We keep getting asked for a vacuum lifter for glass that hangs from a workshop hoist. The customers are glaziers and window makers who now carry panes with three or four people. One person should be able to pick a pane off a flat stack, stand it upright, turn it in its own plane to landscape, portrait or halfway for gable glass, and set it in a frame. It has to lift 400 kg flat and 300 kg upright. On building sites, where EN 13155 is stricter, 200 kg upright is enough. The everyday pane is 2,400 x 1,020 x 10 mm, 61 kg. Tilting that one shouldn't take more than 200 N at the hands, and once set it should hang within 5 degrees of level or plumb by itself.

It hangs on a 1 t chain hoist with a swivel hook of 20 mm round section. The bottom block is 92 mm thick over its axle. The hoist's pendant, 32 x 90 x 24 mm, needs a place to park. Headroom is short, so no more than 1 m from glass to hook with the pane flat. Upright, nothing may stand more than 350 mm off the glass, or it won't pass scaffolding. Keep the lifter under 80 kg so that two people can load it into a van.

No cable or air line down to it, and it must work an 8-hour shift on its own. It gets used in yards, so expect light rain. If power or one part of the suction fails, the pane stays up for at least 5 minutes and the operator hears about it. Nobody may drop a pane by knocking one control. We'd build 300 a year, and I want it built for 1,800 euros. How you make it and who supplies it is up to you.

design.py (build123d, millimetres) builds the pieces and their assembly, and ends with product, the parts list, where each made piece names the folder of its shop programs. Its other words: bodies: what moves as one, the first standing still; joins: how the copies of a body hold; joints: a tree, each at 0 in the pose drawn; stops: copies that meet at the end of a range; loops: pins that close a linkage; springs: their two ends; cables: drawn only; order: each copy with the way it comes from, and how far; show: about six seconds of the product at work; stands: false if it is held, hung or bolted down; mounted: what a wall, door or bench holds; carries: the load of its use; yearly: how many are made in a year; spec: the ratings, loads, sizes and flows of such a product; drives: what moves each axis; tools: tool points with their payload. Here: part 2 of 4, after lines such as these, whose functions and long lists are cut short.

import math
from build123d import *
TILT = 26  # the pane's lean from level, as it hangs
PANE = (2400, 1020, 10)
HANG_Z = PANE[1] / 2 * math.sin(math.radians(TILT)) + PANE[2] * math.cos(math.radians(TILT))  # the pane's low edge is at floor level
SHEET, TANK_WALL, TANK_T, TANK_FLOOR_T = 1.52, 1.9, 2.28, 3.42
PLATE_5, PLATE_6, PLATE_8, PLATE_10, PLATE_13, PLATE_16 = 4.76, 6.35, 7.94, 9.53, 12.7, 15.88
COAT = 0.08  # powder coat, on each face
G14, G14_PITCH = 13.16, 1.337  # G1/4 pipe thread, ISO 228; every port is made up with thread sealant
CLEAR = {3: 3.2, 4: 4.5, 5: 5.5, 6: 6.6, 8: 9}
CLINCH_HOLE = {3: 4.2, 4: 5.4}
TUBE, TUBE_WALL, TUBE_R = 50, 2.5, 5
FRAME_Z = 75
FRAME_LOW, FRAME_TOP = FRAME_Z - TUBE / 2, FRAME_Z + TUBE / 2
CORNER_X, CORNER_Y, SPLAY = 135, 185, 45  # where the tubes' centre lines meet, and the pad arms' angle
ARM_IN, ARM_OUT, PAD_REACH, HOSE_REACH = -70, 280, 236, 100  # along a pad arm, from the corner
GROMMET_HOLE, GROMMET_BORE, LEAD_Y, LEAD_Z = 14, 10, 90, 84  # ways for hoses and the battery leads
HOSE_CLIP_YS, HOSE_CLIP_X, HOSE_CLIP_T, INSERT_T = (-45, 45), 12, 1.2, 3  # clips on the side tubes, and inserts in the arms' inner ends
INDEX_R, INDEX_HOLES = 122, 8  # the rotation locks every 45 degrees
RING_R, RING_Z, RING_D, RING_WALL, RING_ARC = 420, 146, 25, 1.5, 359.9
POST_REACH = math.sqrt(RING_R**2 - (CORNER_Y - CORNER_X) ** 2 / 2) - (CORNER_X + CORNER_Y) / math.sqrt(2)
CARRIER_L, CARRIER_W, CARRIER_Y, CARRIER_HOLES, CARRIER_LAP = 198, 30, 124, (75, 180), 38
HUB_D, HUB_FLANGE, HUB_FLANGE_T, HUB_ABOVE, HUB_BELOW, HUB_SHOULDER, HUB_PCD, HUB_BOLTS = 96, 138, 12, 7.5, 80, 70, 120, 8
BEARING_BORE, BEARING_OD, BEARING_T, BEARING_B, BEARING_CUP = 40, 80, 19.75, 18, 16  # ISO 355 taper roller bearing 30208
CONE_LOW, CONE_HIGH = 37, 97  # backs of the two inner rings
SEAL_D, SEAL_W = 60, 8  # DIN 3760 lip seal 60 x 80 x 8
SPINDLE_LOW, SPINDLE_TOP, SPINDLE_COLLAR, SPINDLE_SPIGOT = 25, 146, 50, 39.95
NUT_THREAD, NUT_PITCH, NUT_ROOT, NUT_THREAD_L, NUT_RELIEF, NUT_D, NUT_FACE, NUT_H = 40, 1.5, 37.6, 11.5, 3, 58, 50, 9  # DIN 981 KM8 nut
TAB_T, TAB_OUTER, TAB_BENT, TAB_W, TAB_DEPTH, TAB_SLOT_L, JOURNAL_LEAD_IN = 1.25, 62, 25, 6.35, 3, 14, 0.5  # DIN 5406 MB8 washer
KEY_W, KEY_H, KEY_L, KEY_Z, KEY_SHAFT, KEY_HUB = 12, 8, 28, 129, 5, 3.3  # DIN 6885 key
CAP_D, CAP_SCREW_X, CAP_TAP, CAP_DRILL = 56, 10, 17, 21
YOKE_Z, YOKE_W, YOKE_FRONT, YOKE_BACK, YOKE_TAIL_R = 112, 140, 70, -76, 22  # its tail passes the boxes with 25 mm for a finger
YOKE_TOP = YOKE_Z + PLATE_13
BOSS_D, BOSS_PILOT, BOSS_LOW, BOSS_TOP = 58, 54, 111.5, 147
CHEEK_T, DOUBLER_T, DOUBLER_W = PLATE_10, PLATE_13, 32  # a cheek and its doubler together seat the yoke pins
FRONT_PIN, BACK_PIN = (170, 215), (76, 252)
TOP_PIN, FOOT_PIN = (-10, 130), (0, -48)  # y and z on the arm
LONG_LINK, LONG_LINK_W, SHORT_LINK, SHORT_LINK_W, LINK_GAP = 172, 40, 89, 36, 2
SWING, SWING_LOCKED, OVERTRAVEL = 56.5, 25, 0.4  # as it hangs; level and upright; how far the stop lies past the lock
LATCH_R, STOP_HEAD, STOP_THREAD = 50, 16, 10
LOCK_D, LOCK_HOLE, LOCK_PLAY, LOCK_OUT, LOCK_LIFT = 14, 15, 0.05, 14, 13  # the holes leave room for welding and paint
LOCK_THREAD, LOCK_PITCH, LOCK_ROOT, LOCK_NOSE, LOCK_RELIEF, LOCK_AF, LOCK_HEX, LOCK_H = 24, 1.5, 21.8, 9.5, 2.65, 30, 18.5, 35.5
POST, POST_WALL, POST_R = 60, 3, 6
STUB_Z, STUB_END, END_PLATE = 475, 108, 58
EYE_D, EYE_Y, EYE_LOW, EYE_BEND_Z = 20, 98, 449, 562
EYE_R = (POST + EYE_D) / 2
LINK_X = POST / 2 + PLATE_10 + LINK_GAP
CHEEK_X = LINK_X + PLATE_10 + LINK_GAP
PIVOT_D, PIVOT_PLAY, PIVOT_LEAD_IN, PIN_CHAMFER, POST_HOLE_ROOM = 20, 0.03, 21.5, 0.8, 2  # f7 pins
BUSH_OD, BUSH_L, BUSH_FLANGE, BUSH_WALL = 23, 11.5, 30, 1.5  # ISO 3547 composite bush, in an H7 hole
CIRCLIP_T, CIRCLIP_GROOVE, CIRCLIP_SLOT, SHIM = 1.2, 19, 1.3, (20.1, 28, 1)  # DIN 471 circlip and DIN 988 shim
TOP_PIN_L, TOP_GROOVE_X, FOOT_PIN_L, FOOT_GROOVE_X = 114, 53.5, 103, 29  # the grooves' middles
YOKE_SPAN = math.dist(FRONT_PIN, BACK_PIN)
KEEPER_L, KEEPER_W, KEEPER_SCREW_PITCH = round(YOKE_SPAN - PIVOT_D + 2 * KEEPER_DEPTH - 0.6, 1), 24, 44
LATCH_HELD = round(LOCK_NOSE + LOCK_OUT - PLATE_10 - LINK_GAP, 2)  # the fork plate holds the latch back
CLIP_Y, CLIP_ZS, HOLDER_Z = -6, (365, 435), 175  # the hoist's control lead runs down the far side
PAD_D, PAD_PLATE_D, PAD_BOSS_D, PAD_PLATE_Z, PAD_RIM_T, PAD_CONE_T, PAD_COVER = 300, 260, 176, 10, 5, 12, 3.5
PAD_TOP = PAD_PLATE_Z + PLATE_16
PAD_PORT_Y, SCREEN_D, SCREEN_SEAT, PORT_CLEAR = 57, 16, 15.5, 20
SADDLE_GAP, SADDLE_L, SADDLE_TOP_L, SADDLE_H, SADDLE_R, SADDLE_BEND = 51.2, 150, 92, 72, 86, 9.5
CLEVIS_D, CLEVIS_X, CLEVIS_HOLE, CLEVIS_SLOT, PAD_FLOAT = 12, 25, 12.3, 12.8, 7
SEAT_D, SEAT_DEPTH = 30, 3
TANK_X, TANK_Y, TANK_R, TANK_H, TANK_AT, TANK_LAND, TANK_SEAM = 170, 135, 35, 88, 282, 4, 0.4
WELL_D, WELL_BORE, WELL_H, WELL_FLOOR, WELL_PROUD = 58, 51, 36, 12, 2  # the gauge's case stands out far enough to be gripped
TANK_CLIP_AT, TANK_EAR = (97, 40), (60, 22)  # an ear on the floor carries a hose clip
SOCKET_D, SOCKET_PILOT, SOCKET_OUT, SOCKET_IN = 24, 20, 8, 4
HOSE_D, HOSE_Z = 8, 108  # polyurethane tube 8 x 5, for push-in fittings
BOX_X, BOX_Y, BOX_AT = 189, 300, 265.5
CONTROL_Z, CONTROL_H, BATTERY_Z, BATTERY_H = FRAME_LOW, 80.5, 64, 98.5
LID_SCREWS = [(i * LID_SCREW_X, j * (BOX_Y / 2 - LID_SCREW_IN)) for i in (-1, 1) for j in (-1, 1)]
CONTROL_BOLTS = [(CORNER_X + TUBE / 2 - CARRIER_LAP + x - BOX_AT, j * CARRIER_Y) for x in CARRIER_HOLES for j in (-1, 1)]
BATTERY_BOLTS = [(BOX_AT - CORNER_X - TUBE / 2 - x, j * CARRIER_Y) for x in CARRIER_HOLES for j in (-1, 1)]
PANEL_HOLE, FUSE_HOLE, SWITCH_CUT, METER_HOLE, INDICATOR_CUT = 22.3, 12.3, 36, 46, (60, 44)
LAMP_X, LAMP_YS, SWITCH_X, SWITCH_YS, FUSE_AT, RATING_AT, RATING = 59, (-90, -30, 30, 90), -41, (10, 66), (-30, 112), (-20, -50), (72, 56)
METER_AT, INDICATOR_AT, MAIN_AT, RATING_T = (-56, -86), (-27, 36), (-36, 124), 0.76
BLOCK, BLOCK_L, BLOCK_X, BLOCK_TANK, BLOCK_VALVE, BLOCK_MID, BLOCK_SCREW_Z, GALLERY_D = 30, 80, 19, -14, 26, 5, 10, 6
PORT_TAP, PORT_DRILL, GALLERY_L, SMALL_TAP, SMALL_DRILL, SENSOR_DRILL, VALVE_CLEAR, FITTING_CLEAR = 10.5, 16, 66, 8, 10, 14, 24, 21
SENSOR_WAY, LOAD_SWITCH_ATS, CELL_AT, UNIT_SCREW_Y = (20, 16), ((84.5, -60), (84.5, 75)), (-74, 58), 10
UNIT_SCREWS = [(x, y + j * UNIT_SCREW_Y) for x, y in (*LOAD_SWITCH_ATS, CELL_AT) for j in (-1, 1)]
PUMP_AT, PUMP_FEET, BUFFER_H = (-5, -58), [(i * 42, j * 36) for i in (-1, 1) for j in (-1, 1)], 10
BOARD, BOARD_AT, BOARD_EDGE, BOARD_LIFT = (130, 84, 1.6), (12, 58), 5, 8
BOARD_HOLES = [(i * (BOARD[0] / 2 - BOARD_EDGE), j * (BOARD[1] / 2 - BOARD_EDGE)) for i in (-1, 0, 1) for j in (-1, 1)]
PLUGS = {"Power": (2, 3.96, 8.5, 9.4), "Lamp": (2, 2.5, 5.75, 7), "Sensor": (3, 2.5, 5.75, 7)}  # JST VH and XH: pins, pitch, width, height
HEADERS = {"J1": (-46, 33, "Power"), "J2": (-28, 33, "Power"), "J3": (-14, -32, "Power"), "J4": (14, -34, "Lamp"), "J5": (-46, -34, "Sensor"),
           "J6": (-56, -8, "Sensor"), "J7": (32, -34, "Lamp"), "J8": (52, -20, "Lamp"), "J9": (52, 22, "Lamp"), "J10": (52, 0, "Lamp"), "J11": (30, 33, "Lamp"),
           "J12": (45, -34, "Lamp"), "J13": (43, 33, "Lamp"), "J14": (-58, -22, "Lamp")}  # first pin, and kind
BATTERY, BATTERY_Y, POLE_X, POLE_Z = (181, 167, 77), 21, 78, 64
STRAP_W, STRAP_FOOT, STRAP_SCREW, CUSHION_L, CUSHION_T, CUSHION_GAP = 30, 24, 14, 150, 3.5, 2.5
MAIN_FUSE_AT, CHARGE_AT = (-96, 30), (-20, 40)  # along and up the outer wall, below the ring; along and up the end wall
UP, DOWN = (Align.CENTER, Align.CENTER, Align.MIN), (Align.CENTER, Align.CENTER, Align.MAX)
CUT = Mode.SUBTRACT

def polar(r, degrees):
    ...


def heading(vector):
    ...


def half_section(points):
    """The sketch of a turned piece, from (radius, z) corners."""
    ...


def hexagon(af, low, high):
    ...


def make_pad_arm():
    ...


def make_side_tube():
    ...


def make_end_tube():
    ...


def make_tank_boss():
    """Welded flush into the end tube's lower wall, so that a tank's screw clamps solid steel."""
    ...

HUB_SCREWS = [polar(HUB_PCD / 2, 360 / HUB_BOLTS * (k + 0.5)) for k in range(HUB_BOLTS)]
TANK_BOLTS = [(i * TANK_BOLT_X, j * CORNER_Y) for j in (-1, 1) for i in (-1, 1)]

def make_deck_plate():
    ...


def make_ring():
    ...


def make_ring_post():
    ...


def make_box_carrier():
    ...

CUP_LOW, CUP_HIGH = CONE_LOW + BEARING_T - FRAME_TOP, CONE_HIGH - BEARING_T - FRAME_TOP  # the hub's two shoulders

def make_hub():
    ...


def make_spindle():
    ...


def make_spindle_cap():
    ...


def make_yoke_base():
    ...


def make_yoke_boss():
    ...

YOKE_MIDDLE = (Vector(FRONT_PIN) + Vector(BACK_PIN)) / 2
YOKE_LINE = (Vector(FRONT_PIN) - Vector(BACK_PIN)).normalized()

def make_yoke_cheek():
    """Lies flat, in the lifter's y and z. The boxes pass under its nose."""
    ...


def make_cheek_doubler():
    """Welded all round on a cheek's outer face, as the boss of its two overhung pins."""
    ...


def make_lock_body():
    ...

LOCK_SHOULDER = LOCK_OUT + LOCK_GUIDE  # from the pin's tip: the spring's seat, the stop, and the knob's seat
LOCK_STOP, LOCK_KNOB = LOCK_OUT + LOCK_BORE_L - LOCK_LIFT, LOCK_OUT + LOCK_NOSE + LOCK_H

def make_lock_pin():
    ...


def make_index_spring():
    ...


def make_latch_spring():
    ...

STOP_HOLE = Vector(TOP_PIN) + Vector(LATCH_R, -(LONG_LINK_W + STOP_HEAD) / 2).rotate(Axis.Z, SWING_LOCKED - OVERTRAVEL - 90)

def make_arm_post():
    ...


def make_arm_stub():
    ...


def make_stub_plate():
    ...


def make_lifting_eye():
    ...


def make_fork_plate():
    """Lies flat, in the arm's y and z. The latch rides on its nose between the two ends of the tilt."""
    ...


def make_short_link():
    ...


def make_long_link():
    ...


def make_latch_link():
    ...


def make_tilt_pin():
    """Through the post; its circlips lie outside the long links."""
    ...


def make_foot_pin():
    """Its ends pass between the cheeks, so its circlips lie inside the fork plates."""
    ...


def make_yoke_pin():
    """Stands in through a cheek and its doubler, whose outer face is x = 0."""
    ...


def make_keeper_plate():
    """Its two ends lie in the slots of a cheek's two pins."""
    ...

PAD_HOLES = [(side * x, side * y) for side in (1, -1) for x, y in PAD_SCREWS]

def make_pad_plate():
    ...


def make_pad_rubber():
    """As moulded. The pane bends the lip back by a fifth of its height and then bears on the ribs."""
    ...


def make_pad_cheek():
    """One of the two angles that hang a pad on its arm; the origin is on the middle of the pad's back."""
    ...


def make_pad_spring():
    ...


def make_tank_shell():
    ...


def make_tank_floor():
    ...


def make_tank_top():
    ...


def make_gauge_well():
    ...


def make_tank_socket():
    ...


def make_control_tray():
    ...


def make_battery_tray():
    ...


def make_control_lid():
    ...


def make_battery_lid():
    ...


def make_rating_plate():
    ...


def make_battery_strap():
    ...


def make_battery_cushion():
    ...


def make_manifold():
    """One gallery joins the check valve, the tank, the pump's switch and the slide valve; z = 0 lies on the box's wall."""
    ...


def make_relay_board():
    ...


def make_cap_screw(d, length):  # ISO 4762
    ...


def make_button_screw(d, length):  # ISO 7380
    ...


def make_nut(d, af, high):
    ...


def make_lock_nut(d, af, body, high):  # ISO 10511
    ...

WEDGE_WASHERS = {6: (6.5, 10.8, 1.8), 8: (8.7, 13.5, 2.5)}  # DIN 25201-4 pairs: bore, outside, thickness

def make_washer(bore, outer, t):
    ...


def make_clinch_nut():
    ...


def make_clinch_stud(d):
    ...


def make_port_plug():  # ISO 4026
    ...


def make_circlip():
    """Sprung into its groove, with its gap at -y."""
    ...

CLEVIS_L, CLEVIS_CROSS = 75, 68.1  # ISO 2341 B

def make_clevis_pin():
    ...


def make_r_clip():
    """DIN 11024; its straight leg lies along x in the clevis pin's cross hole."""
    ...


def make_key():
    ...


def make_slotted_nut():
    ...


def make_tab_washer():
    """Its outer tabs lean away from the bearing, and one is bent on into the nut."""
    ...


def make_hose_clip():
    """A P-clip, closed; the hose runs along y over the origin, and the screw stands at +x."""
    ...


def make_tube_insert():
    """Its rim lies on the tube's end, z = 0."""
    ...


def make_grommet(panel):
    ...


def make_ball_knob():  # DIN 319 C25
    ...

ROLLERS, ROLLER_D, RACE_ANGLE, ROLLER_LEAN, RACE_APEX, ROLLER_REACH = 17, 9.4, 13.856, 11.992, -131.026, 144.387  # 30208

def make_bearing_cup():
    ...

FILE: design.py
def make_bearing_cone():
    taper = math.radians(RACE_ANGLE - ROLLER_LEAN)
    slope, long = math.tan(math.radians(ROLLER_LEAN) - taper), 0.68 * BEARING_B
    low, high = BEARING_T - 0.87 * BEARING_B, BEARING_T - 0.19 * BEARING_B
    r_low, r_high = ((z - RACE_APEX) * slope + 0.05 for z in (low, high))
    rib_low, rib_high = r_low + 0.12 * ROLLER_D, r_high + 0.35 * ROLLER_D
    with BuildPart() as ring:
        with Locations(*[Rot(0, 0, 360 * k / ROLLERS) * Pos(0, 0, RACE_APEX) * Rot(0, ROLLER_LEAN, 0) * Pos(0, 0, ROLLER_REACH) for k in range(ROLLERS)]):
            Cone((ROLLER_REACH - long / 2) * math.tan(taper), (ROLLER_REACH + long / 2) * math.tan(taper), long)
        revolve(half_section([(BEARING_BORE / 2, BEARING_T - BEARING_B), (rib_low, BEARING_T - BEARING_B), (rib_low, low), (r_low, low), (r_high, high),
                              (rib_high, high), (rib_high, BEARING_T), (BEARING_BORE / 2 + 1.5, BEARING_T), (BEARING_BORE / 2, BEARING_T - 1.5)]), Axis.Z)
    return ring.part


def make_tilt_bush():
    """Its flange lies on z = 0."""
    with BuildPart() as bush:
        with Locations((0, 0, BUSH_WALL)):
            Cylinder(BUSH_OD / 2, BUSH_L, align=DOWN)
        chamfer(bush.edges().group_by(Axis.Z)[0], 0.4)
        Cylinder(BUSH_FLANGE / 2, BUSH_WALL, align=UP)
        Hole(PIVOT_D / 2)
        fillet(bush.edges().filter_by(GeomType.CIRCLE).group_by(Axis.Z)[-1].sort_by(SortBy.RADIUS)[0], 0.9 * BUSH_WALL)
    return bush.part


def make_lip_seal():
    r, h = SEAL_D / 2, (BEARING_OD - SEAL_D) / 2
    case = [(0.93, 0), (1, 0.1), (1, 0.9), (0.93, 1), (0.76, 1), (0.72, 0.95), (0.72, 0.28)]
    lip = [(0.3, 0.28), (0.25, 0.42), (0.3, 0.56), (0.4, 0.66), (0.36, 0.88), (0.3, 0.95), (0.23, 0.95), (0, 0.72), (0.205, 0.28), (0.22, 0)]
    with BuildPart() as seal:
        revolve(half_section([(r + a * h, b * SEAL_W) for a, b in case] + [(r + a * SEAL_W, b * SEAL_W) for a, b in lip]), Axis.Z)
    return seal.part


def make_dust_cap():
    with BuildPart() as cap:
        Cylinder(BEARING_OD / 2, 10, align=UP)
        with Locations((0, 0, 2)):
            Cylinder(BEARING_OD / 2 - 2, 10, align=UP, mode=CUT)
    return cap.part


# ---------------------------------------------------------------- bought: vacuum parts

STUD_L, FITTING_TIP, ELBOW_AXIS, ELBOW_TIP, SMALL_TIP, HOSE_IN = 7, 21, 21, 23.5, 16.7, 8
VALVE_L, SLEEVE_AT, SLEEVE_L, VALVE_TRAVEL, FILTER_L, CHECK_L = 56, 7, 29, 8, 26, 26
FILTER_W, GAUGE_PORT_Y, CUT_IN_L, ELBOW_HEX, TWIN_PITCH = 22, 4, 23, 11, 16
PAD_ELBOW_RISE = 11  # its hexagon stands above the cheek's screws, where a spanner takes it
CATCH_AT, CATCH_W, CATCH_TURN = (12.5, 50), 8, 20


def port_stud(af, high):
    """A G1/4 stud with its hexagon, which seats on z = 0."""
    Cylinder(G14 / 2, STUD_L, align=DOWN)
    hexagon(af, 0, high)


def make_straight_fitting():
    with BuildPart() as fitting:
        port_stud(16, 5.5)
        Cylinder(6.9, FITTING_TIP - 2.5, align=UP)
        Cylinder(6, FITTING_TIP, align=UP)
        Hole(3)
        with Locations((0, 0, 2.5)):
            Cylinder(HOSE_D / 2 + 0.1, FITTING_TIP, align=UP, mode=CUT)
    return fitting.part


def make_small_fitting():
    with BuildPart() as fitting:
        Cylinder(5 / 2, 4, align=DOWN)
        hexagon(10, 0, 4)
        Cylinder(4.9, SMALL_TIP, align=UP)
        Hole(1.25)
        with Locations((0, 0, 2)):
            Cylinder(2.1, SMALL_TIP, align=UP, mode=CUT)
    return fitting.part


def make_branch_fitting(outlets=1, rise=0):
    """A swivelling push-in elbow with one outlet, or two side by side; its hoses leave along x."""
    axis = ELBOW_AXIS + rise
    with BuildPart() as fitting:
        port_stud(16, ELBOW_HEX + rise)
        Cylinder(6.5, axis, align=UP)
        with Locations(Location((0, 0, axis), (0, 90, 0))):
            Box(13, TWIN_PITCH * outlets / 2, 13)
            with GridLocations(0, TWIN_PITCH, 1, outlets):
                with Locations((0, 0, -7.5)):
                    Cylinder(7.5, ELBOW_TIP + 5, align=UP)
                Cylinder(6, ELBOW_TIP, align=UP)
                Cylinder(HOSE_D / 2 + 0.1, ELBOW_TIP, align=UP, mode=CUT)
            Box(5.6, TWIN_PITCH * outlets / 2, 5.6, mode=CUT)
        with Locations((0, 0, axis)):
            Cylinder(2.6, axis + STUD_L, align=DOWN, mode=CUT)
    return fitting.part


def make_check_valve():
    with BuildPart() as body:
        port_stud(17, CHECK_L)
        Hole(3)
        with Locations((0, 0, CHECK_L)):
            Cylinder(G14 / 2, PORT_TAP, align=DOWN, mode=CUT)
    return body.part


def make_line_filter():
    """An angle body: its second port looks along -y, and it has a gauge port on each side."""
    with BuildPart() as body:
        Box(FILTER_W, FILTER_W, FILTER_L, align=UP)
        chamfer(body.edges().filter_by(Axis.Z), 1.5)
        Cylinder(G14 / 2, STUD_L, align=DOWN)
        with Locations((0, 0, FILTER_L / 2 + 3)):
            Cylinder(3, FILTER_L, align=DOWN, mode=CUT)
        with Locations(Location((0, -FILTER_W / 2, FILTER_L / 2), (90, 0, 0))):
            Cylinder(G14 / 2, PORT_TAP, align=DOWN, mode=CUT)
        with Locations(Location((0, GAUGE_PORT_Y, FILTER_L / 2), (0, 90, 0))):
            Hole(5 / 2)
    return body.part


def make_valve_body():
    neck = SLEEVE_AT + SLEEVE_L + VALVE_TRAVEL
    with BuildPart() as body:
        port_stud(19, SLEEVE_AT)
        Cylinder(8, VALVE_L, align=UP)
        hexagon(19, neck, VALVE_L)
        with Locations((0, *CATCH_AT)):  # the catch's fork and pin
            with GridLocations(CATCH_W + 2.2, 0, 2, 1):
                Box(2, 8, 8)
            Cylinder(1.5, CATCH_W + 1, rotation=(0, 90, 0))
        Hole(3.5)
        with Locations((0, 0, VALVE_L)):
            Cylinder(G14 / 2, PORT_TAP, align=DOWN, mode=CUT)
    return body.part


def make_valve_catch():
    """A sprung pawl that stands in the sleeve's way until its tail is pressed."""
    y, z = CATCH_AT
    nose = SLEEVE_AT + SLEEVE_L + 0.3
    with BuildPart() as catch:
        with BuildSketch(Plane.YZ):
            with BuildLine():
                Polyline((y - 2.5, nose), (y + 3, nose), (y + 5, z), (y + 8, z + 6), (y + 8, z + 16), (y + 5, z + 16), (y + 3.5, z + 5), (y, z + 2), (y, nose + 4.5),
                         (y - 2.5, nose + 1.2), close=True)
            make_face()
            with Locations(CATCH_AT):
                Circle(2.8)
                Circle(1.55, mode=CUT)
        extrude(amount=CATCH_W / 2, both=True)
    return catch.part


def make_valve_sleeve():
    with BuildPart() as sleeve:
        with Locations((0, 0, SLEEVE_AT)):
            Cylinder(12.5, SLEEVE_L, align=UP)
        with Locations((0, 0, SLEEVE_AT + 4), (0, 0, SLEEVE_AT + SLEEVE_L - 4)):
            Cylinder(14, 5)
        Hole(8.03)
    return sleeve.part


def make_pad_screen():
    with BuildPart() as screen:
        Cylinder(SCREEN_D / 2, 1.5, align=DOWN)
        with PolarLocations(4, 6):
            Hole(1.5)
    return screen.part


GAUGE_D, GAUGE_H = 49, 35.5


def make_gauge_case():
    with BuildPart() as case:
        with Locations((0, 0, 8)):
            Cylinder(GAUGE_D / 2, GAUGE_H - 8, align=UP)
        fillet(case.edges().filter_by(GeomType.CIRCLE), 1)
        Box(14, 14, 8, align=UP)
        Cylinder(G14 / 2, 11, align=DOWN)
        Cylinder(1.25, 11, align=DOWN, mode=CUT)
        with Locations((0, 0, GAUGE_H)):
            Cylinder(GAUGE_D / 2 - 4, 3, align=DOWN, mode=CUT)
    return case.part


def make_dial(r):
    """A round instrument's scale and pointer."""
    with BuildPart() as dial:
        Cylinder(r, 0.8, align=UP)
        with Locations((0, 0, 0.4)), PolarLocations(0.82 * r, 11, -45, 270, endpoint=True):
            Box(0.2 * r, 0.6, 1, align=UP, mode=CUT)
        with Locations(Location((0, 0, 0.8), (0, 0, 50))):
            Cylinder(2.5, 0.8, align=UP)
            Box(0.7 * r, 1.2, 0.8, align=(Align.MIN, Align.CENTER, Align.MIN))
    return dial.part


PUMP_FOOT_T, PUMP_AXIS, PUMP_FACE, PUMP_END = 2, 28, -42, 46
PUMP_Z = SHEET + BUFFER_H
PUMP_PORT = 50.5


def make_pump():
    with BuildPart() as pump:
        with BuildSketch():
            RectangleRounded(96, 84, 4)
            with Locations(*PUMP_FEET):
                Circle(CLEAR[4] / 2, mode=CUT)
        extrude(amount=PUMP_FOOT_T)
        with Locations((PUMP_FACE + 18, 0, 0)):  # crank case, with a diaphragm head on each side
            Box(36, 46, 62, align=UP)
            with Locations((0, 0, PUMP_AXIS)):
                Cylinder(17.5, 60, rotation=(90, 0, 0))
        with Locations(Location((PUMP_END, 0, PUMP_AXIS), (0, 90, 0))):  # motor
            Cylinder(24, 60, align=DOWN)
            Cylinder(4.05, 82, align=DOWN, mode=CUT)
            with Locations((0, 0, -8)):
                Cylinder(18, 68, align=DOWN, mode=CUT)
        with Locations(Location((PUMP_FACE, 0, PUMP_PORT), (0, -90, 0))):
            Cylinder(G14 / 2, PORT_TAP, align=DOWN, mode=CUT)
        with Locations(Location((PUMP_FACE, 0, 20), (0, -90, 0))):  # exhaust silencer
            Cone(6, 4, 12, align=UP)
        with Locations(*[(PUMP_END + 2, y, 12) for y in (-6, 6)]):  # tabs
            Box(6, 4.8, 0.8)
    return pump.part


def make_pump_rotor():
    """The motor's armature, with the eccentric that works the two diaphragms in turn; its shaft runs along z."""
    with BuildPart() as rotor:
        Cylinder(4, 81.8, align=DOWN)
        with Locations((0, 0, -14)):
            Cylinder(17.5, 38, align=DOWN)
        with Locations((2.5, 0, -64)):
            Cylinder(10, 10, align=DOWN)
    return rotor.part


def make_buffer():
    with BuildPart() as buffer:
        Cylinder(5, BUFFER_H, align=UP)
        with Locations((0, 0, BUFFER_H / 2)):
            Cylinder(4 / 2, BUFFER_H + 20)
    return buffer.part


# ---------------------------------------------------------------- bought: electrical parts; the panel's face is z = 0

STOP_TRAVEL = 4
PANEL_DEEP, TERMINAL_X, FUSE_DEEP, SWITCH_DEEP, SWITCH_PORT, METER_DEEP, INDICATOR_DEEP, CHARGE_DEEP = 36, 6, 32, 32, 39, 20, 11, 20
SNAP_GRIP = SHEET + 2 * COAT + 0.1  # the coated panel at its thickest
LOAD_SWITCH, LOAD_PORT_Z, CELL, CELL_BASE, UNIT_TAP = (13, 34, 22), 10.5, (26.5, 48.5, 17.5), 8, 7


def tabs(places, top, length=6):
    with Locations(*[(x, y, top) for x, y in places]):
        Box(0.8, 4.8, length, align=DOWN)


def snaps(half):
    """Two barbs that spring out behind the panel."""
    for side in (-1, 1):
        with BuildSketch(Plane.XZ) as barb:
            with BuildLine():
                Polyline((side * (half - 0.8), -SNAP_GRIP), (side * (half + 0.7), -SNAP_GRIP), (side * (half - 0.8), -SHEET - 6), close=True)
            make_face()
        extrude(barb.sketch, amount=3, both=True)


def make_panel_body():
    """The threaded body of a 22 mm lamp or switch."""
    with BuildPart() as body:
        Cylinder(14.5, 3, align=UP)
        Cylinder(11, PANEL_DEEP - 6, align=DOWN)
        with Locations((0, 0, 3)):
            Cylinder(8, 12, align=DOWN, mode=CUT)
        tabs([(-TERMINAL_X, 0), (TERMINAL_X, 0)], 6 - PANEL_DEEP)
    return body.part


def make_panel_nut():
    with BuildPart() as nut:
        Cylinder(14.5, 5, align=DOWN)
        Hole(11)
        with PolarLocations(15, 12):
            Hole(1.5)
    return nut.part


def make_lens():
    with BuildPart() as lens:
        with Locations((0, 0, 3)):
            Cylinder(13, 9, align=UP)
            Cylinder(8, 4, align=DOWN)
        fillet(lens.edges().group_by(Axis.Z)[-1], 3.5)
    return lens.part


def make_stop_cap():
    with BuildPart() as cap:
        with Locations((0, 0, 3 + STOP_TRAVEL)):
            Cylinder(14, 10, align=UP)
            Cylinder(7.95, 12, align=DOWN)
        fillet(cap.edges().group_by(Axis.Z)[-1], 5)
    return cap.part


def make_main_knob():
    with BuildPart() as knob:
        with Locations((0, 0, 3)):
            Cylinder(18, 6, align=UP)
            Box(9, 34, 10, align=UP)
            Cylinder(7.95, 11, align=DOWN)
        fillet(knob.edges().group_by(Axis.Z)[-1], 2)
    return knob.part


def make_fuse_holder():
    with BuildPart() as holder:
        Cylinder(8.5, 10, align=UP)
        fillet(holder.edges().group_by(Axis.Z)[-1], 1.5)
        Cylinder(6, FUSE_DEEP - 6, align=DOWN)
        tabs([(-3.5, 0), (3.5, 0)], 6 - FUSE_DEEP)
    return holder.part


def make_vacuum_switch():
    with BuildPart() as switch:
        with BuildSketch():
            RectangleRounded(46, 52, 3)
        extrude(amount=4)
        with BuildSketch():
            RectangleRounded(SWITCH_CUT - 0.4, SWITCH_CUT - 0.4, 1.5)
        extrude(amount=-SWITCH_DEEP)
        snaps(SWITCH_CUT / 2)
        with Locations((-13, 0, 4)), GridLocations(0, 12, 1, 3):  # setting keys
            Box(6, 8, 1, align=UP)
        with Locations((7, 0, -SWITCH_DEEP)):  # push-in elbow
            Box(20, 10, SWITCH_PORT - SWITCH_DEEP + 5, align=DOWN)
        with Locations(Location((17, 0, -SWITCH_PORT), (0, 90, 0))):
            Cylinder(2.1, 14, align=DOWN, mode=CUT)
        with Locations((-10, 0, -SWITCH_DEEP)):  # socket
            Box(6, 12, 3, align=DOWN)
    return switch.part


def make_pump_switch():
    """Screwed into the manifold on z = 0."""
    with BuildPart() as switch:
        Cylinder(5 / 2, 5, align=DOWN)
        hexagon(14, 0, 6)
        with Locations((0, 0, 6)):
            Cylinder(8, CUT_IN_L - 11, align=UP)
        tabs([(-3.5, 0), (3.5, 0)], CUT_IN_L, 5)
    return switch.part


def unit_screw_holes():
    with GridLocations(0, 2 * UNIT_SCREW_Y, 1, 2):
        Cylinder(4 / 2, UNIT_TAP, align=UP, mode=CUT)


def make_load_switch():
    """Stands on z = 0, in the run of a 4 mm hose along y."""
    with BuildPart() as switch:
        Box(*LOAD_SWITCH, align=UP)
        fillet(switch.edges().filter_by(Axis.Z), 2)
        with Locations(Location((0, 0, LOAD_PORT_Z), (90, 0, 0))):
            Hole(2.1)
        unit_screw_holes()
        tabs([(-3.5, 0), (3.5, 0)], LOAD_SWITCH[2] + 5, 5)
    return switch.part


def make_cell():  # IEC 6LR61, lying flat
    with BuildPart() as cell:
        Box(*CELL, align=UP)
        fillet(cell.edges().filter_by(Axis.Y), 0.3)
    return cell.part


def make_cell_holder():
    """Two sprung fingers snap over the cell; its contacts and tabs are at the -y end."""
    wide, long, high = CELL[0] + 0.2, CELL[1] + 0.04, CELL_BASE + CELL[2] + 0.1
    with BuildPart() as holder:
        Box(wide + 3, long + 5, CELL_BASE + 10, align=UP)
        with Locations((0, 0, CELL_BASE)):
            Box(wide + 3, long, high, align=UP, mode=CUT)
        with BuildSketch(Plane.XZ):
            with BuildLine():
                Polyline((wide / 2, 0), (wide / 2 + 1.5, 0), (wide / 2 + 1.5, high + 2), (wide / 2, high + 2), (wide / 2 - 0.8, high), (wide / 2, high), close=True)
            make_face()
            mirror(about=Plane.YZ)
        extrude(amount=7, both=True)
        unit_screw_holes()
        with Locations(*[(x, -long / 2 - 4, CELL_BASE + 5) for x in (-TERMINAL_X, TERMINAL_X)]):
            Box(2.8, 4, 0.5)
    return holder.part


def make_display(x, y):
    with BuildPart() as display:
        Box(x, y, 0.6, align=UP)
    return display.part


def make_voltmeter():
    with BuildPart() as meter:
        Cylinder(28, 5, align=UP)
        fillet(meter.edges().group_by(Axis.Z)[-1], 2)
        with Locations((0, 0, 5)):
            Cylinder(21, 3, align=DOWN, mode=CUT)
        Cylinder(METER_HOLE / 2 - 0.2, METER_DEEP - 6, align=DOWN)
        snaps(METER_HOLE / 2)
        tabs([(-TERMINAL_X, 0), (TERMINAL_X, 0)], 6 - METER_DEEP)
    return meter.part


def make_charge_indicator():
    with BuildPart() as indicator:
        with BuildSketch():
            RectangleRounded(92, 78, 3)
        extrude(amount=3)
        with BuildSketch():
            RectangleRounded(INDICATOR_CUT[0] - 0.4, INDICATOR_CUT[1] - 0.4, 1.5)
        extrude(amount=-INDICATOR_DEEP)
        snaps(INDICATOR_CUT[0] / 2)
    return indicator.part


PLUG_PROUD = 3


def make_board_socket(pins, pitch, width, high):
    """The origin is on its first pin; one slot keys the plug."""
    with BuildPart() as socket:
        with Locations(((pins - 1) * pitch / 2, 0)):
            Box((pins - 1) * pitch + 5, width, high, align=UP)
            with Locations((0, 0, 1.5)):
                Box((pins - 1) * pitch + 3.4, width - 1.6, high, align=UP, mode=CUT)
        with Locations((0, width / 2, 3)):
            Box(1.2, 2, high, align=UP, mode=CUT)
    return socket.part


def make_board_plug(pins, pitch, width, high):
    with BuildPart() as plug:
        with Locations(((pins - 1) * pitch / 2, 0, 1.5)):
            Box((pins - 1) * pitch + 3.44, width - 1.56, high + PLUG_PROUD - 1.5, align=UP)
        with Locations((0, width / 2 - 1, 3.5)):
            Box(1, 2, high - 3.5, align=UP)
    return plug.part


def make_charge_socket():
    """For a 5.5 x 2.1 plug; its rubber cap is shut."""
    with BuildPart() as socket:
        Cylinder(8, 5, align=UP)
        fillet(socket.edges().group_by(Axis.Z)[-1], 1.5)
        with Locations((0, 9, 3)):  # the cap's pull tab
            Box(5, 6, 1.5)
        Cylinder(6, CHARGE_DEEP - 6, align=DOWN)
        tabs([(-3.5, 0), (3.5, 0)], 6 - CHARGE_DEEP)
    return socket.part


def make_battery():
    with BuildPart() as battery:
        Box(*BATTERY, align=UP)
        fillet(battery.edges().filter_by(Axis.Y), 3)
        with Locations(*[(side * POLE_X, -BATTERY[1] / 2, POLE_Z) for side in (-1, 1)]):
            Box(26, 28, 28, mode=CUT)
            with Locations((0, 7, 0)):
                Box(12, 14, 3)
    return battery.part


LEAD_D, LEAD_AT, CLIP_T = 5.2, (-12, 0, 6), 2.4
PENDANT, PENDANT_SEAT, PENDANT_GLAND = (32, 90, 24), (-12, 12, 14.6), 16


def make_lead_clip():
    """An open clip, out of which the lead is pulled with the pendant; its screw is on the origin and the lead runs along y."""
    with BuildPart() as clip:
        with BuildSketch(Plane.XZ):
            with Locations(LEAD_AT[::2]):
                Circle(LEAD_D / 2 + 1.7)
            with Locations((-3, 0)):
                Rectangle(18, CLIP_T, align=(Align.CENTER, Align.MIN))
        extrude(amount=5, both=True)
        with Locations(Location(LEAD_AT, (90, 0, 0))):
            Hole(LEAD_D / 2 + 0.1)
        with Locations(LEAD_AT):
            Box(0.8 * LEAD_D, 10, LEAD_D, align=UP, mode=CUT)
        Hole(CLEAR[4] / 2)
    return clip.part


def make_pendant_holder():
    """A cup that opens toward +y and drains through its floor; its screw is on the origin."""
    x, y, z = PENDANT_SEAT
    with BuildPart() as holder:
        with Locations((x, y + 12, 0)):
            Box(PENDANT[0] + 6, 2 * y + 40, CLIP_T, align=UP)
        with Locations((x, y - CLIP_T, 0)):
            Box(PENDANT[0] + 6, 34, 2 * z, align=(Align.CENTER, Align.MIN, Align.MIN))
        with Locations(PENDANT_SEAT):
            Box(PENDANT[0] + 0.4, PENDANT[1], PENDANT[2] + 0.4, align=(Align.CENTER, Align.MIN, Align.CENTER), mode=CUT)
            Cylinder(6, 3 * CLIP_T, rotation=(90, 0, 0), mode=CUT)
        Hole(CLEAR[4] / 2)
    return holder.part


# ---------------------------------------------------------------- what the lifter hangs from and holds

HOOK_D, HOOK_R, HOOK_SHANK, SHEAVE_Z, SHEAVE_R, HOOK_BLOCK_T, HOOK_BLOCK_TURN = 20, 35, 90, 304, 122, 76, 36


def make_crane_hook():
    centre = HOOK_R - HOOK_D / 2
    neck = centre + 2 * HOOK_R * math.sin(math.radians(60))
    with BuildPart() as hook:
        with BuildLine(Plane.YZ) as path:
            bow = CenterArc((0, centre), HOOK_R, 160, 260)
            TangentArc(bow @ 1, (0, neck), tangent=bow % 1)
            Line((0, neck), (0, HOOK_SHANK + 30))
        with BuildSketch(Plane.XY.offset(HOOK_SHANK + 30)):
            Circle(HOOK_D / 2)
        sweep(path=path.line)
    return hook.part


def make_hook_block():
    with BuildPart() as block:
        with BuildSketch(Plane.XZ):
            with BuildLine():
                sheave = CenterArc((0, SHEAVE_Z), SHEAVE_R, -28, 236)
                Polyline(sheave @ 1, (-20, HOOK_SHANK), (20, HOOK_SHANK), sheave @ 0)
            make_face()
        extrude(amount=HOOK_BLOCK_T / 2, both=True)
        chamfer(block.faces().filter_by(Axis.Y).edges(), 8)
        with Locations(Location((0, 0, SHEAVE_Z), (90, 0, 0))):
            Cylinder(18, HOOK_BLOCK_T + 16)
        with Locations((0, 0, HOOK_SHANK)):
            Cylinder(HOOK_D / 2 + 0.1, 30.2, align=UP, mode=CUT)
    return block.part


def make_pendant():
    """The hoist's two-button control; its foot is on the origin and its lead leaves along +y."""
    with BuildPart() as pendant:
        Box(*PENDANT, align=(Align.CENTER, Align.MIN, Align.CENTER))
        fillet(pendant.edges().filter_by(Axis.Y), 4)
        with Locations((0, 0.7 * PENDANT[1], PENDANT[2] / 2)), GridLocations(0, 24, 1, 2):
            Cylinder(9, 3, align=UP)
        with Locations(Location((0, PENDANT[1], 0), (-90, 0, 0))):
            Cone(7, 4, PENDANT_GLAND, align=UP)
    return pendant.part


def make_pane():
    with BuildPart() as pane:
        Box(*PANE, align=DOWN)
    return pane.part


# ---------------------------------------------------------------- where everything stands

X, Y, Z = Vector(1, 0, 0), Vector(0, 1, 0), Vector(0, 0, 1)
FLIP = Rot(180, 0, 0)


def facing(origin, z_dir, x_dir):
    return Plane(origin, x_dir, z_dir).location


def on(frame, places, z):
    return [frame * Pos(x, y, z) for x, y in places]


def point(frame, x=0, y=0, z=0):
    return (frame * Pos(x, y, z)).position


def way(frame, direction):
    return point(frame, *direction) - point(frame)


def linkage(swing, side):
    """The short links' angle and the lifter's place, both seen from the arm. A swing has two: side is 1 toward level and -1 toward upright."""
    front = Vector(TOP_PIN) + polar(LONG_LINK, swing - 90)
    reach = front - FOOT_PIN
    short = heading(reach) + side * math.degrees(math.acos((SHORT_LINK**2 + reach.length**2 - YOKE_SPAN**2) / (2 * SHORT_LINK * reach.length)))
    lean = heading(reach - polar(SHORT_LINK, short)) - heading(YOKE_LINE)
    return short, Pos(0, front.X, front.Y) * Rot(lean, 0, 0) * Pos(0, *FRONT_PIN).inverse()


SHORT_ANGLE, LIFTER_ON_ARM = linkage(SWING, 1)
EYE_CROWN = Vector(0, EYE_Y, EYE_BEND_Z + EYE_R)
LIFTER = Pos(0, 0, HANG_Z) * Rot(TILT, 0, 0)
ARM = LIFTER * LIFTER_ON_ARM.inverse()
CROWN = Pos(point(ARM, *EYE_CROWN))
HOOK = CROWN * Pos(0, 0, -EYE_D / 2)
HOOK_BLOCK = HOOK * Rot(0, 0, HOOK_BLOCK_TURN)

# The four corners: front, right, far, left
CORNERS = [(1, -1), (1, 1), (-1, 1), (-1, -1)]
HOSE_SIDES, PORT_SIDES = (1, -1, -1, -1), (-1, 1, -1, -1)  # the flank of the arm that a hose passes, and that of the pad's port
SPOKES = [LIFTER * Pos(i * CORNER_X, j * CORNER_Y) * Rot(0, 0, math.degrees(math.atan2(j, i))) for i, j in CORNERS]
PAD_ARMS = [spoke * Pos(0, 0, FRAME_Z) * Rot(90 - 90 * side, 0, 0) for spoke, side in zip(SPOKES, HOSE_SIDES)]
SIDE_TUBES = [LIFTER * Pos(i * CORNER_X, 0, FRAME_Z) * Rot(0, 0, -90 * i) for i in (1, -1)]
END_TUBES = [LIFTER * Pos(0, j * CORNER_Y, FRAME_Z) * Rot(0, 0, 90 - 90 * j) for j in (-1, 1)]
POST_AT = [c + POST_REACH / math.sqrt(2) for c in (CORNER_X, CORNER_Y)]
RING_POSTS = [LIFTER * Rot(0, 0, math.degrees(math.atan2(j * POST_AT[1], i * POST_AT[0]))) * facing((RING_R, PLATE_8 / 2, FRAME_TOP), -Y, X) for i, j in CORNERS]
CARRIERS = ([LIFTER * Pos(CORNER_X + TUBE / 2 - CARRIER_LAP, j * CARRIER_Y, CONTROL_Z - PLATE_8) for j in (-1, 1)]
            + [LIFTER * Pos(-CORNER_X - TUBE / 2, j * CARRIER_Y, BATTERY_Z - PLATE_8) * Rot(0, 0, 180) for j in (-1, 1)])
TUBE_GROMMETS = ([arm * facing((HOSE_REACH, TUBE / 2, 0), Y, X) for arm in PAD_ARMS]
                 + [tube * facing((-LEAD_Y, j * TUBE / 2, LEAD_Z - FRAME_Z), Y * j, X) for tube in SIDE_TUBES for j in (-1, 1)])
INSERTS = [arm * facing((ARM_IN, 0, 0), -X, Y) for arm in PAD_ARMS]

HUB = LIFTER * Pos(0, 0, FRAME_TOP)
BEARINGS = [HUB * Pos(0, 0, CUP_LOW) * FLIP, HUB * Pos(0, 0, CUP_HIGH)]
SIDES = (-1, 1)  # the latch is on the left
LONG_LINKS = [ARM * facing((i * LINK_X, *TOP_PIN), X * i, (0, *polar(1, SWING - 90))) for i in SIDES]
SHORT_LINKS = [ARM * facing((i * LINK_X, *FOOT_PIN), X * i, (0, *polar(1, SHORT_ANGLE))) for i in SIDES]
LINK_ENDS = [place * Pos(length, 0, PLATE_10) for places, length in ((LONG_LINKS, LONG_LINK), (SHORT_LINKS, SHORT_LINK)) for place in places]
BUSHES = [place for start, end in zip(LONG_LINKS + SHORT_LINKS, LINK_ENDS) for place in (start * FLIP, end)]
TOP_AXIS, FOOT_AXIS = (ARM * facing((0, *at), X, Y) for at in (TOP_PIN, FOOT_PIN))
CIRCLIPS = [axis * Pos(0, 0, i * x) for axis, x in ((TOP_AXIS, TOP_GROOVE_X), (FOOT_AXIS, FOOT_GROOVE_X)) for i in SIDES]
SHIMS = [TOP_AXIS * Pos(0, 0, i * (TOP_GROOVE_X - (CIRCLIP_T + SHIM[2]) / 2) - SHIM[2] / 2) for i in SIDES]
STOP_SCREWS = [ARM * facing((i * (POST / 2 + PLATE_10), STOP_HOLE.X, STOP_HOLE.Y), X * i, Y) for i in SIDES]
DOUBLERS = [LIFTER * facing((i * (CHEEK_X + CHEEK_T), YOKE_MIDDLE.X, YOKE_MIDDLE.Y), X * i, (0, YOKE_LINE.X, YOKE_LINE.Y)) for i in SIDES]
KEEPERS = [doubler * Pos(0, 0, DOUBLER_T) for doubler in DOUBLERS]
KEEPER_HOLES = [keeper * Pos(j * KEEPER_SCREW_PITCH / 2, 0, PLATE_5) for keeper in KEEPERS for j in (-1, 1)]
YOKE_PINS = [keeper * facing((j * YOKE_SPAN / 2, 0, 0), X * -j, Z) for keeper in KEEPERS for j in (-1, 1)]
LOCKS = [LIFTER * Pos(0, -INDEX_R, YOKE_TOP), LONG_LINKS[0] * Pos(LATCH_R, 0, PLATE_10)]  # index pin and tilt latch
LOCK_PINS = [lock * Pos(0, 0, lift - LOCK_NOSE - LOCK_OUT) for lock, lift in zip(LOCKS, (0, LATCH_HELD))]
LOCK_SEATS = [pin * Pos(0, 0, LOCK_SHOULDER) for pin in LOCK_PINS]
*CLIPS, HOLDER = [ARM * facing((-POST / 2, CLIP_Y, z), -X, -Y) for z in (*CLIP_ZS, HOLDER_Z)]

PAD_AXES = [spoke * Pos(PAD_REACH, 0) for spoke in SPOKES]
PADS = [axis * Rot(0, 0, 90 - 90 * side) for axis, side in zip(PAD_AXES, PORT_SIDES)]
PAD_ELBOWS = [axis * Pos(0, side * PAD_PORT_Y, PAD_TOP) * Rot(0, 0, 180) for axis, side in zip(PAD_AXES, PORT_SIDES)]
CLEVIS_PINS = [axis * facing((x, SADDLE_GAP / 2 + PLATE_6, FRAME_Z), Y, X) for axis in PAD_AXES for x in (-CLEVIS_X, CLEVIS_X)]

TANKS = [LIFTER * Pos(0, j * TANK_AT, FRAME_LOW) for j in (-1, 1)]
WELLS = [tank * Pos(0, 0, TANK_H + TANK_T + WELL_PROUD - WELL_H) for tank in TANKS]
GAUGES = [well * Pos(0, 0, WELL_FLOOR) for well in WELLS]
SOCKETS = [tank * facing((TANK_X / 2, 0, HOSE_Z - FRAME_LOW), X, Y) for tank in TANKS]
HOSE_CLIPS = ([tank * Pos(TANK_CLIP_AT[0], j * TANK_CLIP_AT[1]) for tank, j in zip(TANKS, (-1, 1))]
              + [tube * facing((x, -TUBE / 2, -HOSE_CLIP_X), -Y, Z) for tube in SIDE_TUBES for x in HOSE_CLIP_YS])

CONTROL, BATTERY_BOX = LIFTER * Pos(BOX_AT, 0, CONTROL_Z), LIFTER * Pos(-BOX_AT, 0, BATTERY_Z)
LIDS = [CONTROL * Pos(0, 0, CONTROL_H), BATTERY_BOX * Pos(0, 0, BATTERY_H)]
CONTROL_PANEL, BATTERY_PANEL = (cover * Pos(0, 0, SHEET) for cover in LIDS)
BOX_GROMMETS = [CONTROL * facing((-BOX_X / 2, LEAD_Y, LEAD_Z - CONTROL_Z), -X, Y), BATTERY_BOX * facing((BOX_X / 2, -LEAD_Y, LEAD_Z - BATTERY_Z), X, Y),
                *[CONTROL * facing((SENSOR_WAY[0], j * BOX_Y / 2, SENSOR_WAY[1]), Y * j, X) for j in (-1, 1)]]
MANIFOLDS = [CONTROL * facing((BLOCK_X, j * (BOX_Y / 2 - SHEET), HOSE_Z - CONTROL_Z), Y * j, X) for j in (-1, 1)]
VALVES = [block * Pos(BLOCK_VALVE, 0) * Rot(0, 0, turn) for block, turn in zip(MANIFOLDS, (0, 180))]
FILTERS = [valve * Pos(0, 0, VALVE_L) for valve in VALVES]
CHECKS = [block * facing((-BLOCK_L / 2, 0, -BLOCK / 2), -X, -Z) for block in MANIFOLDS]
SENSOR_FITTINGS, PORT_PLUGS = ([place * facing((i * j * FILTER_W / 2, GAUGE_PORT_Y, FILTER_L / 2), X * i * j, Y) for place, j in zip(FILTERS, (-1, 1))] for i in (1, -1))
PUMP_SWITCHES = [block * facing((BLOCK_L / 2, 0, -BLOCK / 2), X, Y * -j) for block, j in zip(MANIFOLDS, (-1, 1))]
PUMP = CONTROL * Pos(*PUMP_AT, PUMP_Z)
PUMP_SHAFT = PUMP * facing((PUMP_END, 0, PUMP_AXIS), X, Y)
STRAIGHTS = [socket * Pos(0, 0, SOCKET_OUT) for socket in SOCKETS]
ELBOWS = ([check * Pos(0, 0, CHECK_L) * Rot(0, 0, turn) for check, turn in zip(CHECKS, (90, 0))]
          + [block * Pos(BLOCK_TANK, 0) * Rot(0, 0, turn) for block, turn in zip(MANIFOLDS, (-90, 90))])
TEES = [place * facing((0, -FILTER_W / 2, FILTER_L / 2), -Y, X * j) for place, j in zip(FILTERS, (-1, 1))] + [PUMP * facing((PUMP_FACE, 0, PUMP_PORT), -X, Y)]

*LOAD_SWITCHES, CELL_HOLDER = on(CONTROL, (*LOAD_SWITCH_ATS, CELL_AT), SHEET)
RELAY_BOARD = CONTROL * Pos(*BOARD_AT, BOARD_LIFT)
PLUG_PLACES = {kind: on(RELAY_BOARD, [(x, y) for x, y, other in HEADERS.values() if other == kind], BOARD[2]) for kind in PLUGS}
STOP, ALARM, GOOD, POWER = on(CONTROL_PANEL, [(LAMP_X, y) for y in LAMP_YS], 0)
SWITCHES = on(CONTROL_PANEL, [(SWITCH_X, y) for y in SWITCH_YS], 0)
METER, INDICATOR, MAIN = on(BATTERY_PANEL, (METER_AT, INDICATOR_AT, MAIN_AT), 0)
MAIN_FUSE = BATTERY_BOX * facing((-BOX_X / 2, *MAIN_FUSE_AT), -X, -Y)
CHARGE_SOCKET = BATTERY_BOX * facing((CHARGE_AT[0], -BOX_Y / 2, CHARGE_AT[1]), -Y, X)
FUSES = [CONTROL_PANEL * Pos(*FUSE_AT), MAIN_FUSE]
CELLS = BATTERY_BOX * Pos(0, BATTERY_Y, SHEET)
CUSHIONS = [CELLS * Pos(0, 0, BATTERY[2] + CUSHION_GAP) * FLIP] + [CELLS * facing((i * (BOX_X / 2 - SHEET), 0, BATTERY[2] / 2.5), X * -i, Z) for i in (-1, 1)]
BEHIND = Pos(0, 0, -SHEET)
CAP_SCREWS = on(LIFTER, ((-CAP_SCREW_X, 0), (CAP_SCREW_X, 0)), BOSS_TOP + PLATE_13)

M4_SCREWS = ([place for cover in LIDS for place in on(cover, LID_SCREWS, SHEET)]
             + [block * Pos(BLOCK_MID, y, SHEET) for block in MANIFOLDS for y in (-BLOCK_SCREW_Z, BLOCK_SCREW_Z)]
             + [place * FLIP for place in on(CONTROL, UNIT_SCREWS, 0)])
CLIP_SCREWS = [place * Pos(0, 0, CLIP_T) for place in (*CLIPS, HOLDER)] + [place * Pos(HOSE_CLIP_X, 0, 2 * HOSE_CLIP_T) for place in HOSE_CLIPS]
PUMP_NUTS = [place * FLIP for place in on(PUMP, PUMP_FEET, -PUMP_Z)] + on(PUMP, PUMP_FEET, PUMP_FOOT_T)

if __name__ == "__main__":
    pad_arm, side_tube, end_tube, ring_post, carrier = make_pad_arm(), make_side_tube(), make_end_tube(), make_ring_post(), make_box_carrier()
    cup, cone, lock_body, lock_pin, knob = make_bearing_cup(), make_bearing_cone(), make_lock_body(), make_lock_pin(), make_ball_knob()
    yoke_cheek, fork, short_link, yoke_pin, keeper = make_yoke_cheek(), make_fork_plate(), make_short_link(), make_yoke_pin(), make_keeper_plate()
    bush, circlip, shim, clip, hose_clip, insert = make_tilt_bush(), make_circlip(), make_washer(*SHIM), make_lead_clip(), make_hose_clip(), make_tube_insert()
    rubber, plate, cheek, spring, screen = make_pad_rubber(), make_pad_plate(), make_pad_cheek(), make_pad_spring(), make_pad_screen()
    clevis, r_clip, washer = make_clevis_pin(), make_r_clip(), make_washer(13, 24, 2.5)
    shell, floor, top, well, socket = make_tank_shell(), make_tank_floor(), make_tank_top(), make_gauge_well(), make_tank_socket()
    gauge, dial, manifold, valve, sleeve = make_gauge_case(), make_dial(GAUGE_D / 2 - 4), make_manifold(), make_valve_body(), make_valve_sleeve()
    straight, elbow, tee, small = make_straight_fitting(), make_branch_fitting(), make_branch_fitting(2), make_small_fitting()
    pad_elbow, catch, port_plug, load_switch = make_branch_fitting(rise=PAD_ELBOW_RISE), make_valve_catch(), make_port_plug(), make_load_switch()
    line_filter, check, buffer, cushion = make_line_filter(), make_check_valve(), make_buffer(), make_battery_cushion()
    body, panel_nut, lens, switch, display = make_panel_body(), make_panel_nut(), make_lens(), make_vacuum_switch(), make_display(24, 40)
    fuse, fuse_nut, tube_grommet, box_grommet = make_fuse_holder(), make_nut(12, 15, 3), make_grommet(TUBE_WALL), make_grommet(SHEET)
    m10x16, m8x30, m8x20, m8x16, m6x16, m3x6 = (make_cap_screw(*size) for size in ((10, 16), (8, 30), (8, 20), (8, 16), (6, 16), (3, 6)))
    m6x10, m4x8, wedge_6, wedge_8 = make_button_screw(6, 10), make_button_screw(4, 8), make_washer(*WEDGE_WASHERS[6]), make_washer(*WEDGE_WASHERS[8])
    tank_boss, pump_switch, doubler = make_tank_boss(), make_pump_switch(), make_cheek_doubler()
    m4_nut, m5_nut, clinch_nut, stud, standoff = make_lock_nut(4, 7, 3.2, 5), make_lock_nut(5, 8, 4.7, 6.2), make_clinch_nut(), make_clinch_stud(5), make_washer(3, CLINCH_HOLE[3], BOARD_LIFT)
    sockets, plugs = ({kind: make(*sizes) for kind, sizes in PLUGS.items()} for make in (make_board_socket, make_board_plug))

    assembly = Compound(children=[
        HUB * make_deck_plate(),  # Deck plate-1
        *[place * side_tube for place in SIDE_TUBES],  # Side tube
        *[place * end_tube for place in END_TUBES],  # End tube
        *[place * tank_boss for place in on(LIFTER, TANK_BOLTS, FRAME_LOW)],  # Tank boss
        *[place * pad_arm for place in PAD_ARMS],  # Pad arm
        *[place * carrier for place in CARRIERS],  # Box carrier
        *[place * ring_post for place in RING_POSTS],  # Ring post
        LIFTER * Pos(0, 0, RING_Z) * make_ring(),  # Ring-1
        *[place * tube_grommet for place in TUBE_GROMMETS],  # Tube grommet
        *[place * insert for place in INSERTS],  # Tube insert
        *[place * hose_clip for place in HOSE_CLIPS],  # Hose clip
        HUB * make_hub(),  # Hub-1
        *[place * FLIP * m8x20 for place in on(HUB, HUB_SCREWS, -HUB_FLANGE_T)],  # Hub screw
        *[place * cup for place in BEARINGS],  # Bearing outer ring
        *[place * cone for place in BEARINGS],  # Bearing inner ring
        HUB * Pos(0, 0, HUB_ABOVE) * FLIP * make_lip_seal(),  # Shaft seal-1
        HUB * Pos(0, 0, -HUB_BELOW) * make_dust_cap(),  # Dust cap-1
        LIFTER * Pos(0, 0, SPINDLE_LOW) * make_spindle(),  # Spindle-1
        LIFTER * Pos(0, 0, CONE_LOW - TAB_T) * make_tab_washer(),  # Tab washer-1
        LIFTER * Pos(0, 0, CONE_LOW - TAB_T - NUT_H) * make_slotted_nut(),  # Slotted nut-1
        LIFTER * facing((0, BEARING_BORE / 2 - KEY_SHAFT, KEY_Z), Y, Z) * make_key(),  # Spindle key-1
        LIFTER * Pos(0, 0, BOSS_TOP) * make_spindle_cap(),  # Spindle cap-1
        *[place * wedge_8 for place in CAP_SCREWS],  # Cap washer
        *[place * Pos(0, 0, WEDGE_WASHERS[8][2]) * m8x30 for place in CAP_SCREWS],  # Cap screw
        LIFTER * Pos(0, 0, YOKE_Z) * make_yoke_base(),  # Yoke base-1
        LIFTER * Pos(0, 0, BOSS_LOW) * Rot(0, 0, 90) * make_yoke_boss(),  # Yoke boss-1
        *[LIFTER * facing((x, 0, 0), X, Y) * yoke_cheek for x in (-CHEEK_X - CHEEK_T, CHEEK_X)],  # Yoke cheek
        *[place * doubler for place in DOUBLERS],  # Cheek doubler
        *[place * lock_body for place in LOCKS],  # Lock body
        *[place * lock_pin for place in LOCK_PINS],  # Lock pin
        *[place * Pos(0, 0, LOCK_KNOB) * knob for place in LOCK_PINS],  # Ball knob
        LOCK_SEATS[0] * make_index_spring(),  # Index spring-1
        LOCK_SEATS[1] * make_latch_spring(),  # Latch spring-1
        *[place * yoke_pin for place in YOKE_PINS],  # Yoke pin
        *[place * keeper for place in KEEPERS],  # Keeper plate
        *[place * wedge_6 for place in KEEPER_HOLES],  # Keeper washer
        *[place * Pos(0, 0, WEDGE_WASHERS[6][2]) * m6x16 for place in KEEPER_HOLES],  # Keeper screw
        LONG_LINKS[0] * make_latch_link(),  # Latch link-1
        LONG_LINKS[1] * make_long_link(),  # Long link-1
        *[place * short_link for place in SHORT_LINKS],  # Short link
        *[place * bush for place in BUSHES],  # Tilt bush
        TOP_AXIS * make_tilt_pin(),  # Tilt pin-1
        FOOT_AXIS * make_foot_pin(),  # Foot pin-1
        *[place * shim for place in SHIMS],  # Shim ring
        *[place * circlip for place in CIRCLIPS],  # Circlip
        ARM * make_arm_post(),  # Arm post-1
        ARM * Pos(0, 0, STUB_Z) * Rot(0, 0, 90) * make_arm_stub(),  # Arm stub-1
        ARM * facing((0, STUB_END, STUB_Z), Y, X) * make_stub_plate(),  # Stub plate-1
        ARM * Pos(0, EYE_Y, EYE_LOW) * make_lifting_eye(),  # Lifting eye-1
        *[ARM * facing((x, 0, 0), X, Y) * fork for x in (-POST / 2 - PLATE_10, POST / 2)],  # Fork plate
        *[place * m10x16 for place in STOP_SCREWS],  # Stop screw
        *[place * clip for place in CLIPS],  # Lead clip
        HOLDER * make_pendant_holder(),  # Pendant holder-1
        *[place * m4x8 for place in CLIP_SCREWS],  # Clip screw
        *[place * rubber for place in PADS],  # Pad rubber
        *[place * Pos(0, 0, PAD_PLATE_Z) * plate for place in PADS],  # Pad plate
        *[place * Pos(0, PAD_PORT_Y, PAD_PLATE_Z) * screen for place in PADS],  # Pad screen
        *[place * Pos(0, 0, PAD_TOP) * Rot(0, 0, turn) * cheek for place in PADS for turn in (0, 180)],  # Pad cheek
        *[place * m6x16 for pad in PADS for place in on(pad, PAD_HOLES, PAD_TOP + PLATE_6)],  # Pad screw
        *[place * pad_elbow for place in PAD_ELBOWS],  # Pad elbow
        *[place * Pos(0, 0, PAD_TOP - SEAT_DEPTH) * spring for place in PADS],  # Pad spring
        *[place * clevis for place in CLEVIS_PINS],  # Clevis pin
        *[place * Pos(0, 0, -SADDLE_GAP - 2 * PLATE_6) * FLIP * washer for place in CLEVIS_PINS],  # Clevis washer
        *[place * Pos(0, 0, -CLEVIS_CROSS) * Rot(0, 0, 90) * r_clip for place in CLEVIS_PINS],  # Spring clip
        *[place * floor for place in (TANKS[0] * FLIP, TANKS[1] * Pos(0, 0, -TANK_FLOOR_T))],  # Tank floor
        *[place * shell for place in TANKS],  # Tank shell
        *[place * Pos(0, 0, TANK_H) * top for place in TANKS],  # Tank top
        *[place * well for place in WELLS],  # Gauge well
        *[place * socket for place in SOCKETS],  # Tank socket
        *[place * FLIP * m8x16 for place in on(LIFTER, TANK_BOLTS, FRAME_LOW - TANK_FLOOR_T)],  # Tank screw
        *[place * gauge for place in GAUGES],  # Vacuum gauge
        *[place * Pos(0, 0, GAUGE_H - 3) * dial for place in GAUGES],  # Gauge dial
        CONTROL * make_control_tray(),  # Control tray-1
        BATTERY_BOX * make_battery_tray(),  # Battery tray-1
        LIDS[0] * make_control_lid(),  # Control lid-1
        LIDS[1] * make_battery_lid(),  # Battery lid-1
        *[place * m6x10 for place in on(CONTROL, CONTROL_BOLTS, SHEET) + on(BATTERY_BOX, BATTERY_BOLTS, SHEET)],  # Tray screw
        *[place * FLIP * clinch_nut for cover in LIDS for place in on(cover, LID_SCREWS, -SHEET)],  # Clinch nut
        *[place * m4x8 for place in M4_SCREWS],  # Box screw
        *[place * m4_nut for place in PUMP_NUTS],  # Pump nut
        *[place * box_grommet for place in BOX_GROMMETS],  # Box grommet
        *[place * manifold for place in MANIFOLDS],  # Manifold
        *[place * valve for place in VALVES],  # Slide valve
        *[place * sleeve for place in VALVES],  # Valve sleeve
        *[place * catch for place in VALVES],  # Valve catch
        *[place * line_filter for place in FILTERS],  # Line filter
        *[place * check for place in CHECKS],  # Check valve
        *[place * straight for place in STRAIGHTS],  # Straight fitting
        *[place * elbow for place in ELBOWS],  # Elbow fitting
        *[place * tee for place in TEES],  # Tee fitting
        *[place * small for place in SENSOR_FITTINGS],  # Sensor fitting
        *[place * port_plug for place in PORT_PLUGS],  # Port plug
        *[place * pump_switch for place in PUMP_SWITCHES],  # Pump switch
        *[place * load_switch for place in LOAD_SWITCHES],  # Load switch
        CELL_HOLDER * make_cell_holder(),  # Cell holder-1
        CELL_HOLDER * Pos(0, 0, CELL_BASE) * make_cell(),  # Back-up cell-1
        PUMP * make_pump(),  # Vacuum pump-1
        PUMP_SHAFT * make_pump_rotor(),  # Pump rotor-1
        *[place * buffer for place in on(PUMP, PUMP_FEET, -BUFFER_H)],  # Pump buffer
        RELAY_BOARD * make_relay_board(),  # Relay board-1
        *[place * standoff for place in on(RELAY_BOARD, BOARD_HOLES, -BOARD_LIFT)],  # Standoff
        *[place * m3x6 for place in on(RELAY_BOARD, BOARD_HOLES, BOARD[2])],  # Board screw
        *[place * sockets["Power"] for place in PLUG_PLACES["Power"]],  # Power socket
        *[place * plugs["Power"] for place in PLUG_PLACES["Power"]],  # Power plug
        *[place * sockets["Lamp"] for place in PLUG_PLACES["Lamp"]],  # Lamp socket
        *[place * plugs["Lamp"] for place in PLUG_PLACES["Lamp"]],  # Lamp plug
        *[place * sockets["Sensor"] for place in PLUG_PLACES["Sensor"]],  # Sensor socket
        *[place * plugs["Sensor"] for place in PLUG_PLACES["Sensor"]],  # Sensor plug
        STOP * body,  # Stop button-1
        STOP * make_stop_cap(),  # Stop cap-1
        ALARM * body,  # Alarm lamp-1
        ALARM * lens,  # Red lens-1
        GOOD * body,  # Vacuum lamp-1
        GOOD * lens,  # Green lens-1
        POWER * body,  # Power lamp-1
        POWER * lens,  # White lens-1
        MAIN * body,  # Main switch-1
        MAIN * make_main_knob(),  # Main knob-1
        *[place * BEHIND * panel_nut for place in (STOP, ALARM, GOOD, POWER, MAIN)],  # Panel nut
        *[place * switch for place in SWITCHES],  # Vacuum switch
        *[place * Pos(6, 0, 4) * display for place in SWITCHES],  # Switch display
        FUSES[0] * fuse,  # Pump fuse-1
        FUSES[1] * fuse,  # Main fuse-1
        *[place * BEHIND * FLIP * fuse_nut for place in (*FUSES, CHARGE_SOCKET)],  # Fuse nut
        CONTROL_PANEL * Pos(*RATING_AT) * make_rating_plate(),  # Rating plate-1
        METER * make_voltmeter(),  # Voltmeter-1
        METER * Pos(0, 0, 2) * make_dial(21),  # Voltmeter dial-1
        INDICATOR * make_charge_indicator(),  # Charge indicator-1
        INDICATOR * Pos(10, 0, 3) * make_display(24, 34),  # Charge display-1
        CELLS * make_battery(),  # Battery-1
        CELLS * make_battery_strap(),  # Battery strap-1
        *[place * cushion for place in CUSHIONS],  # Battery cushion
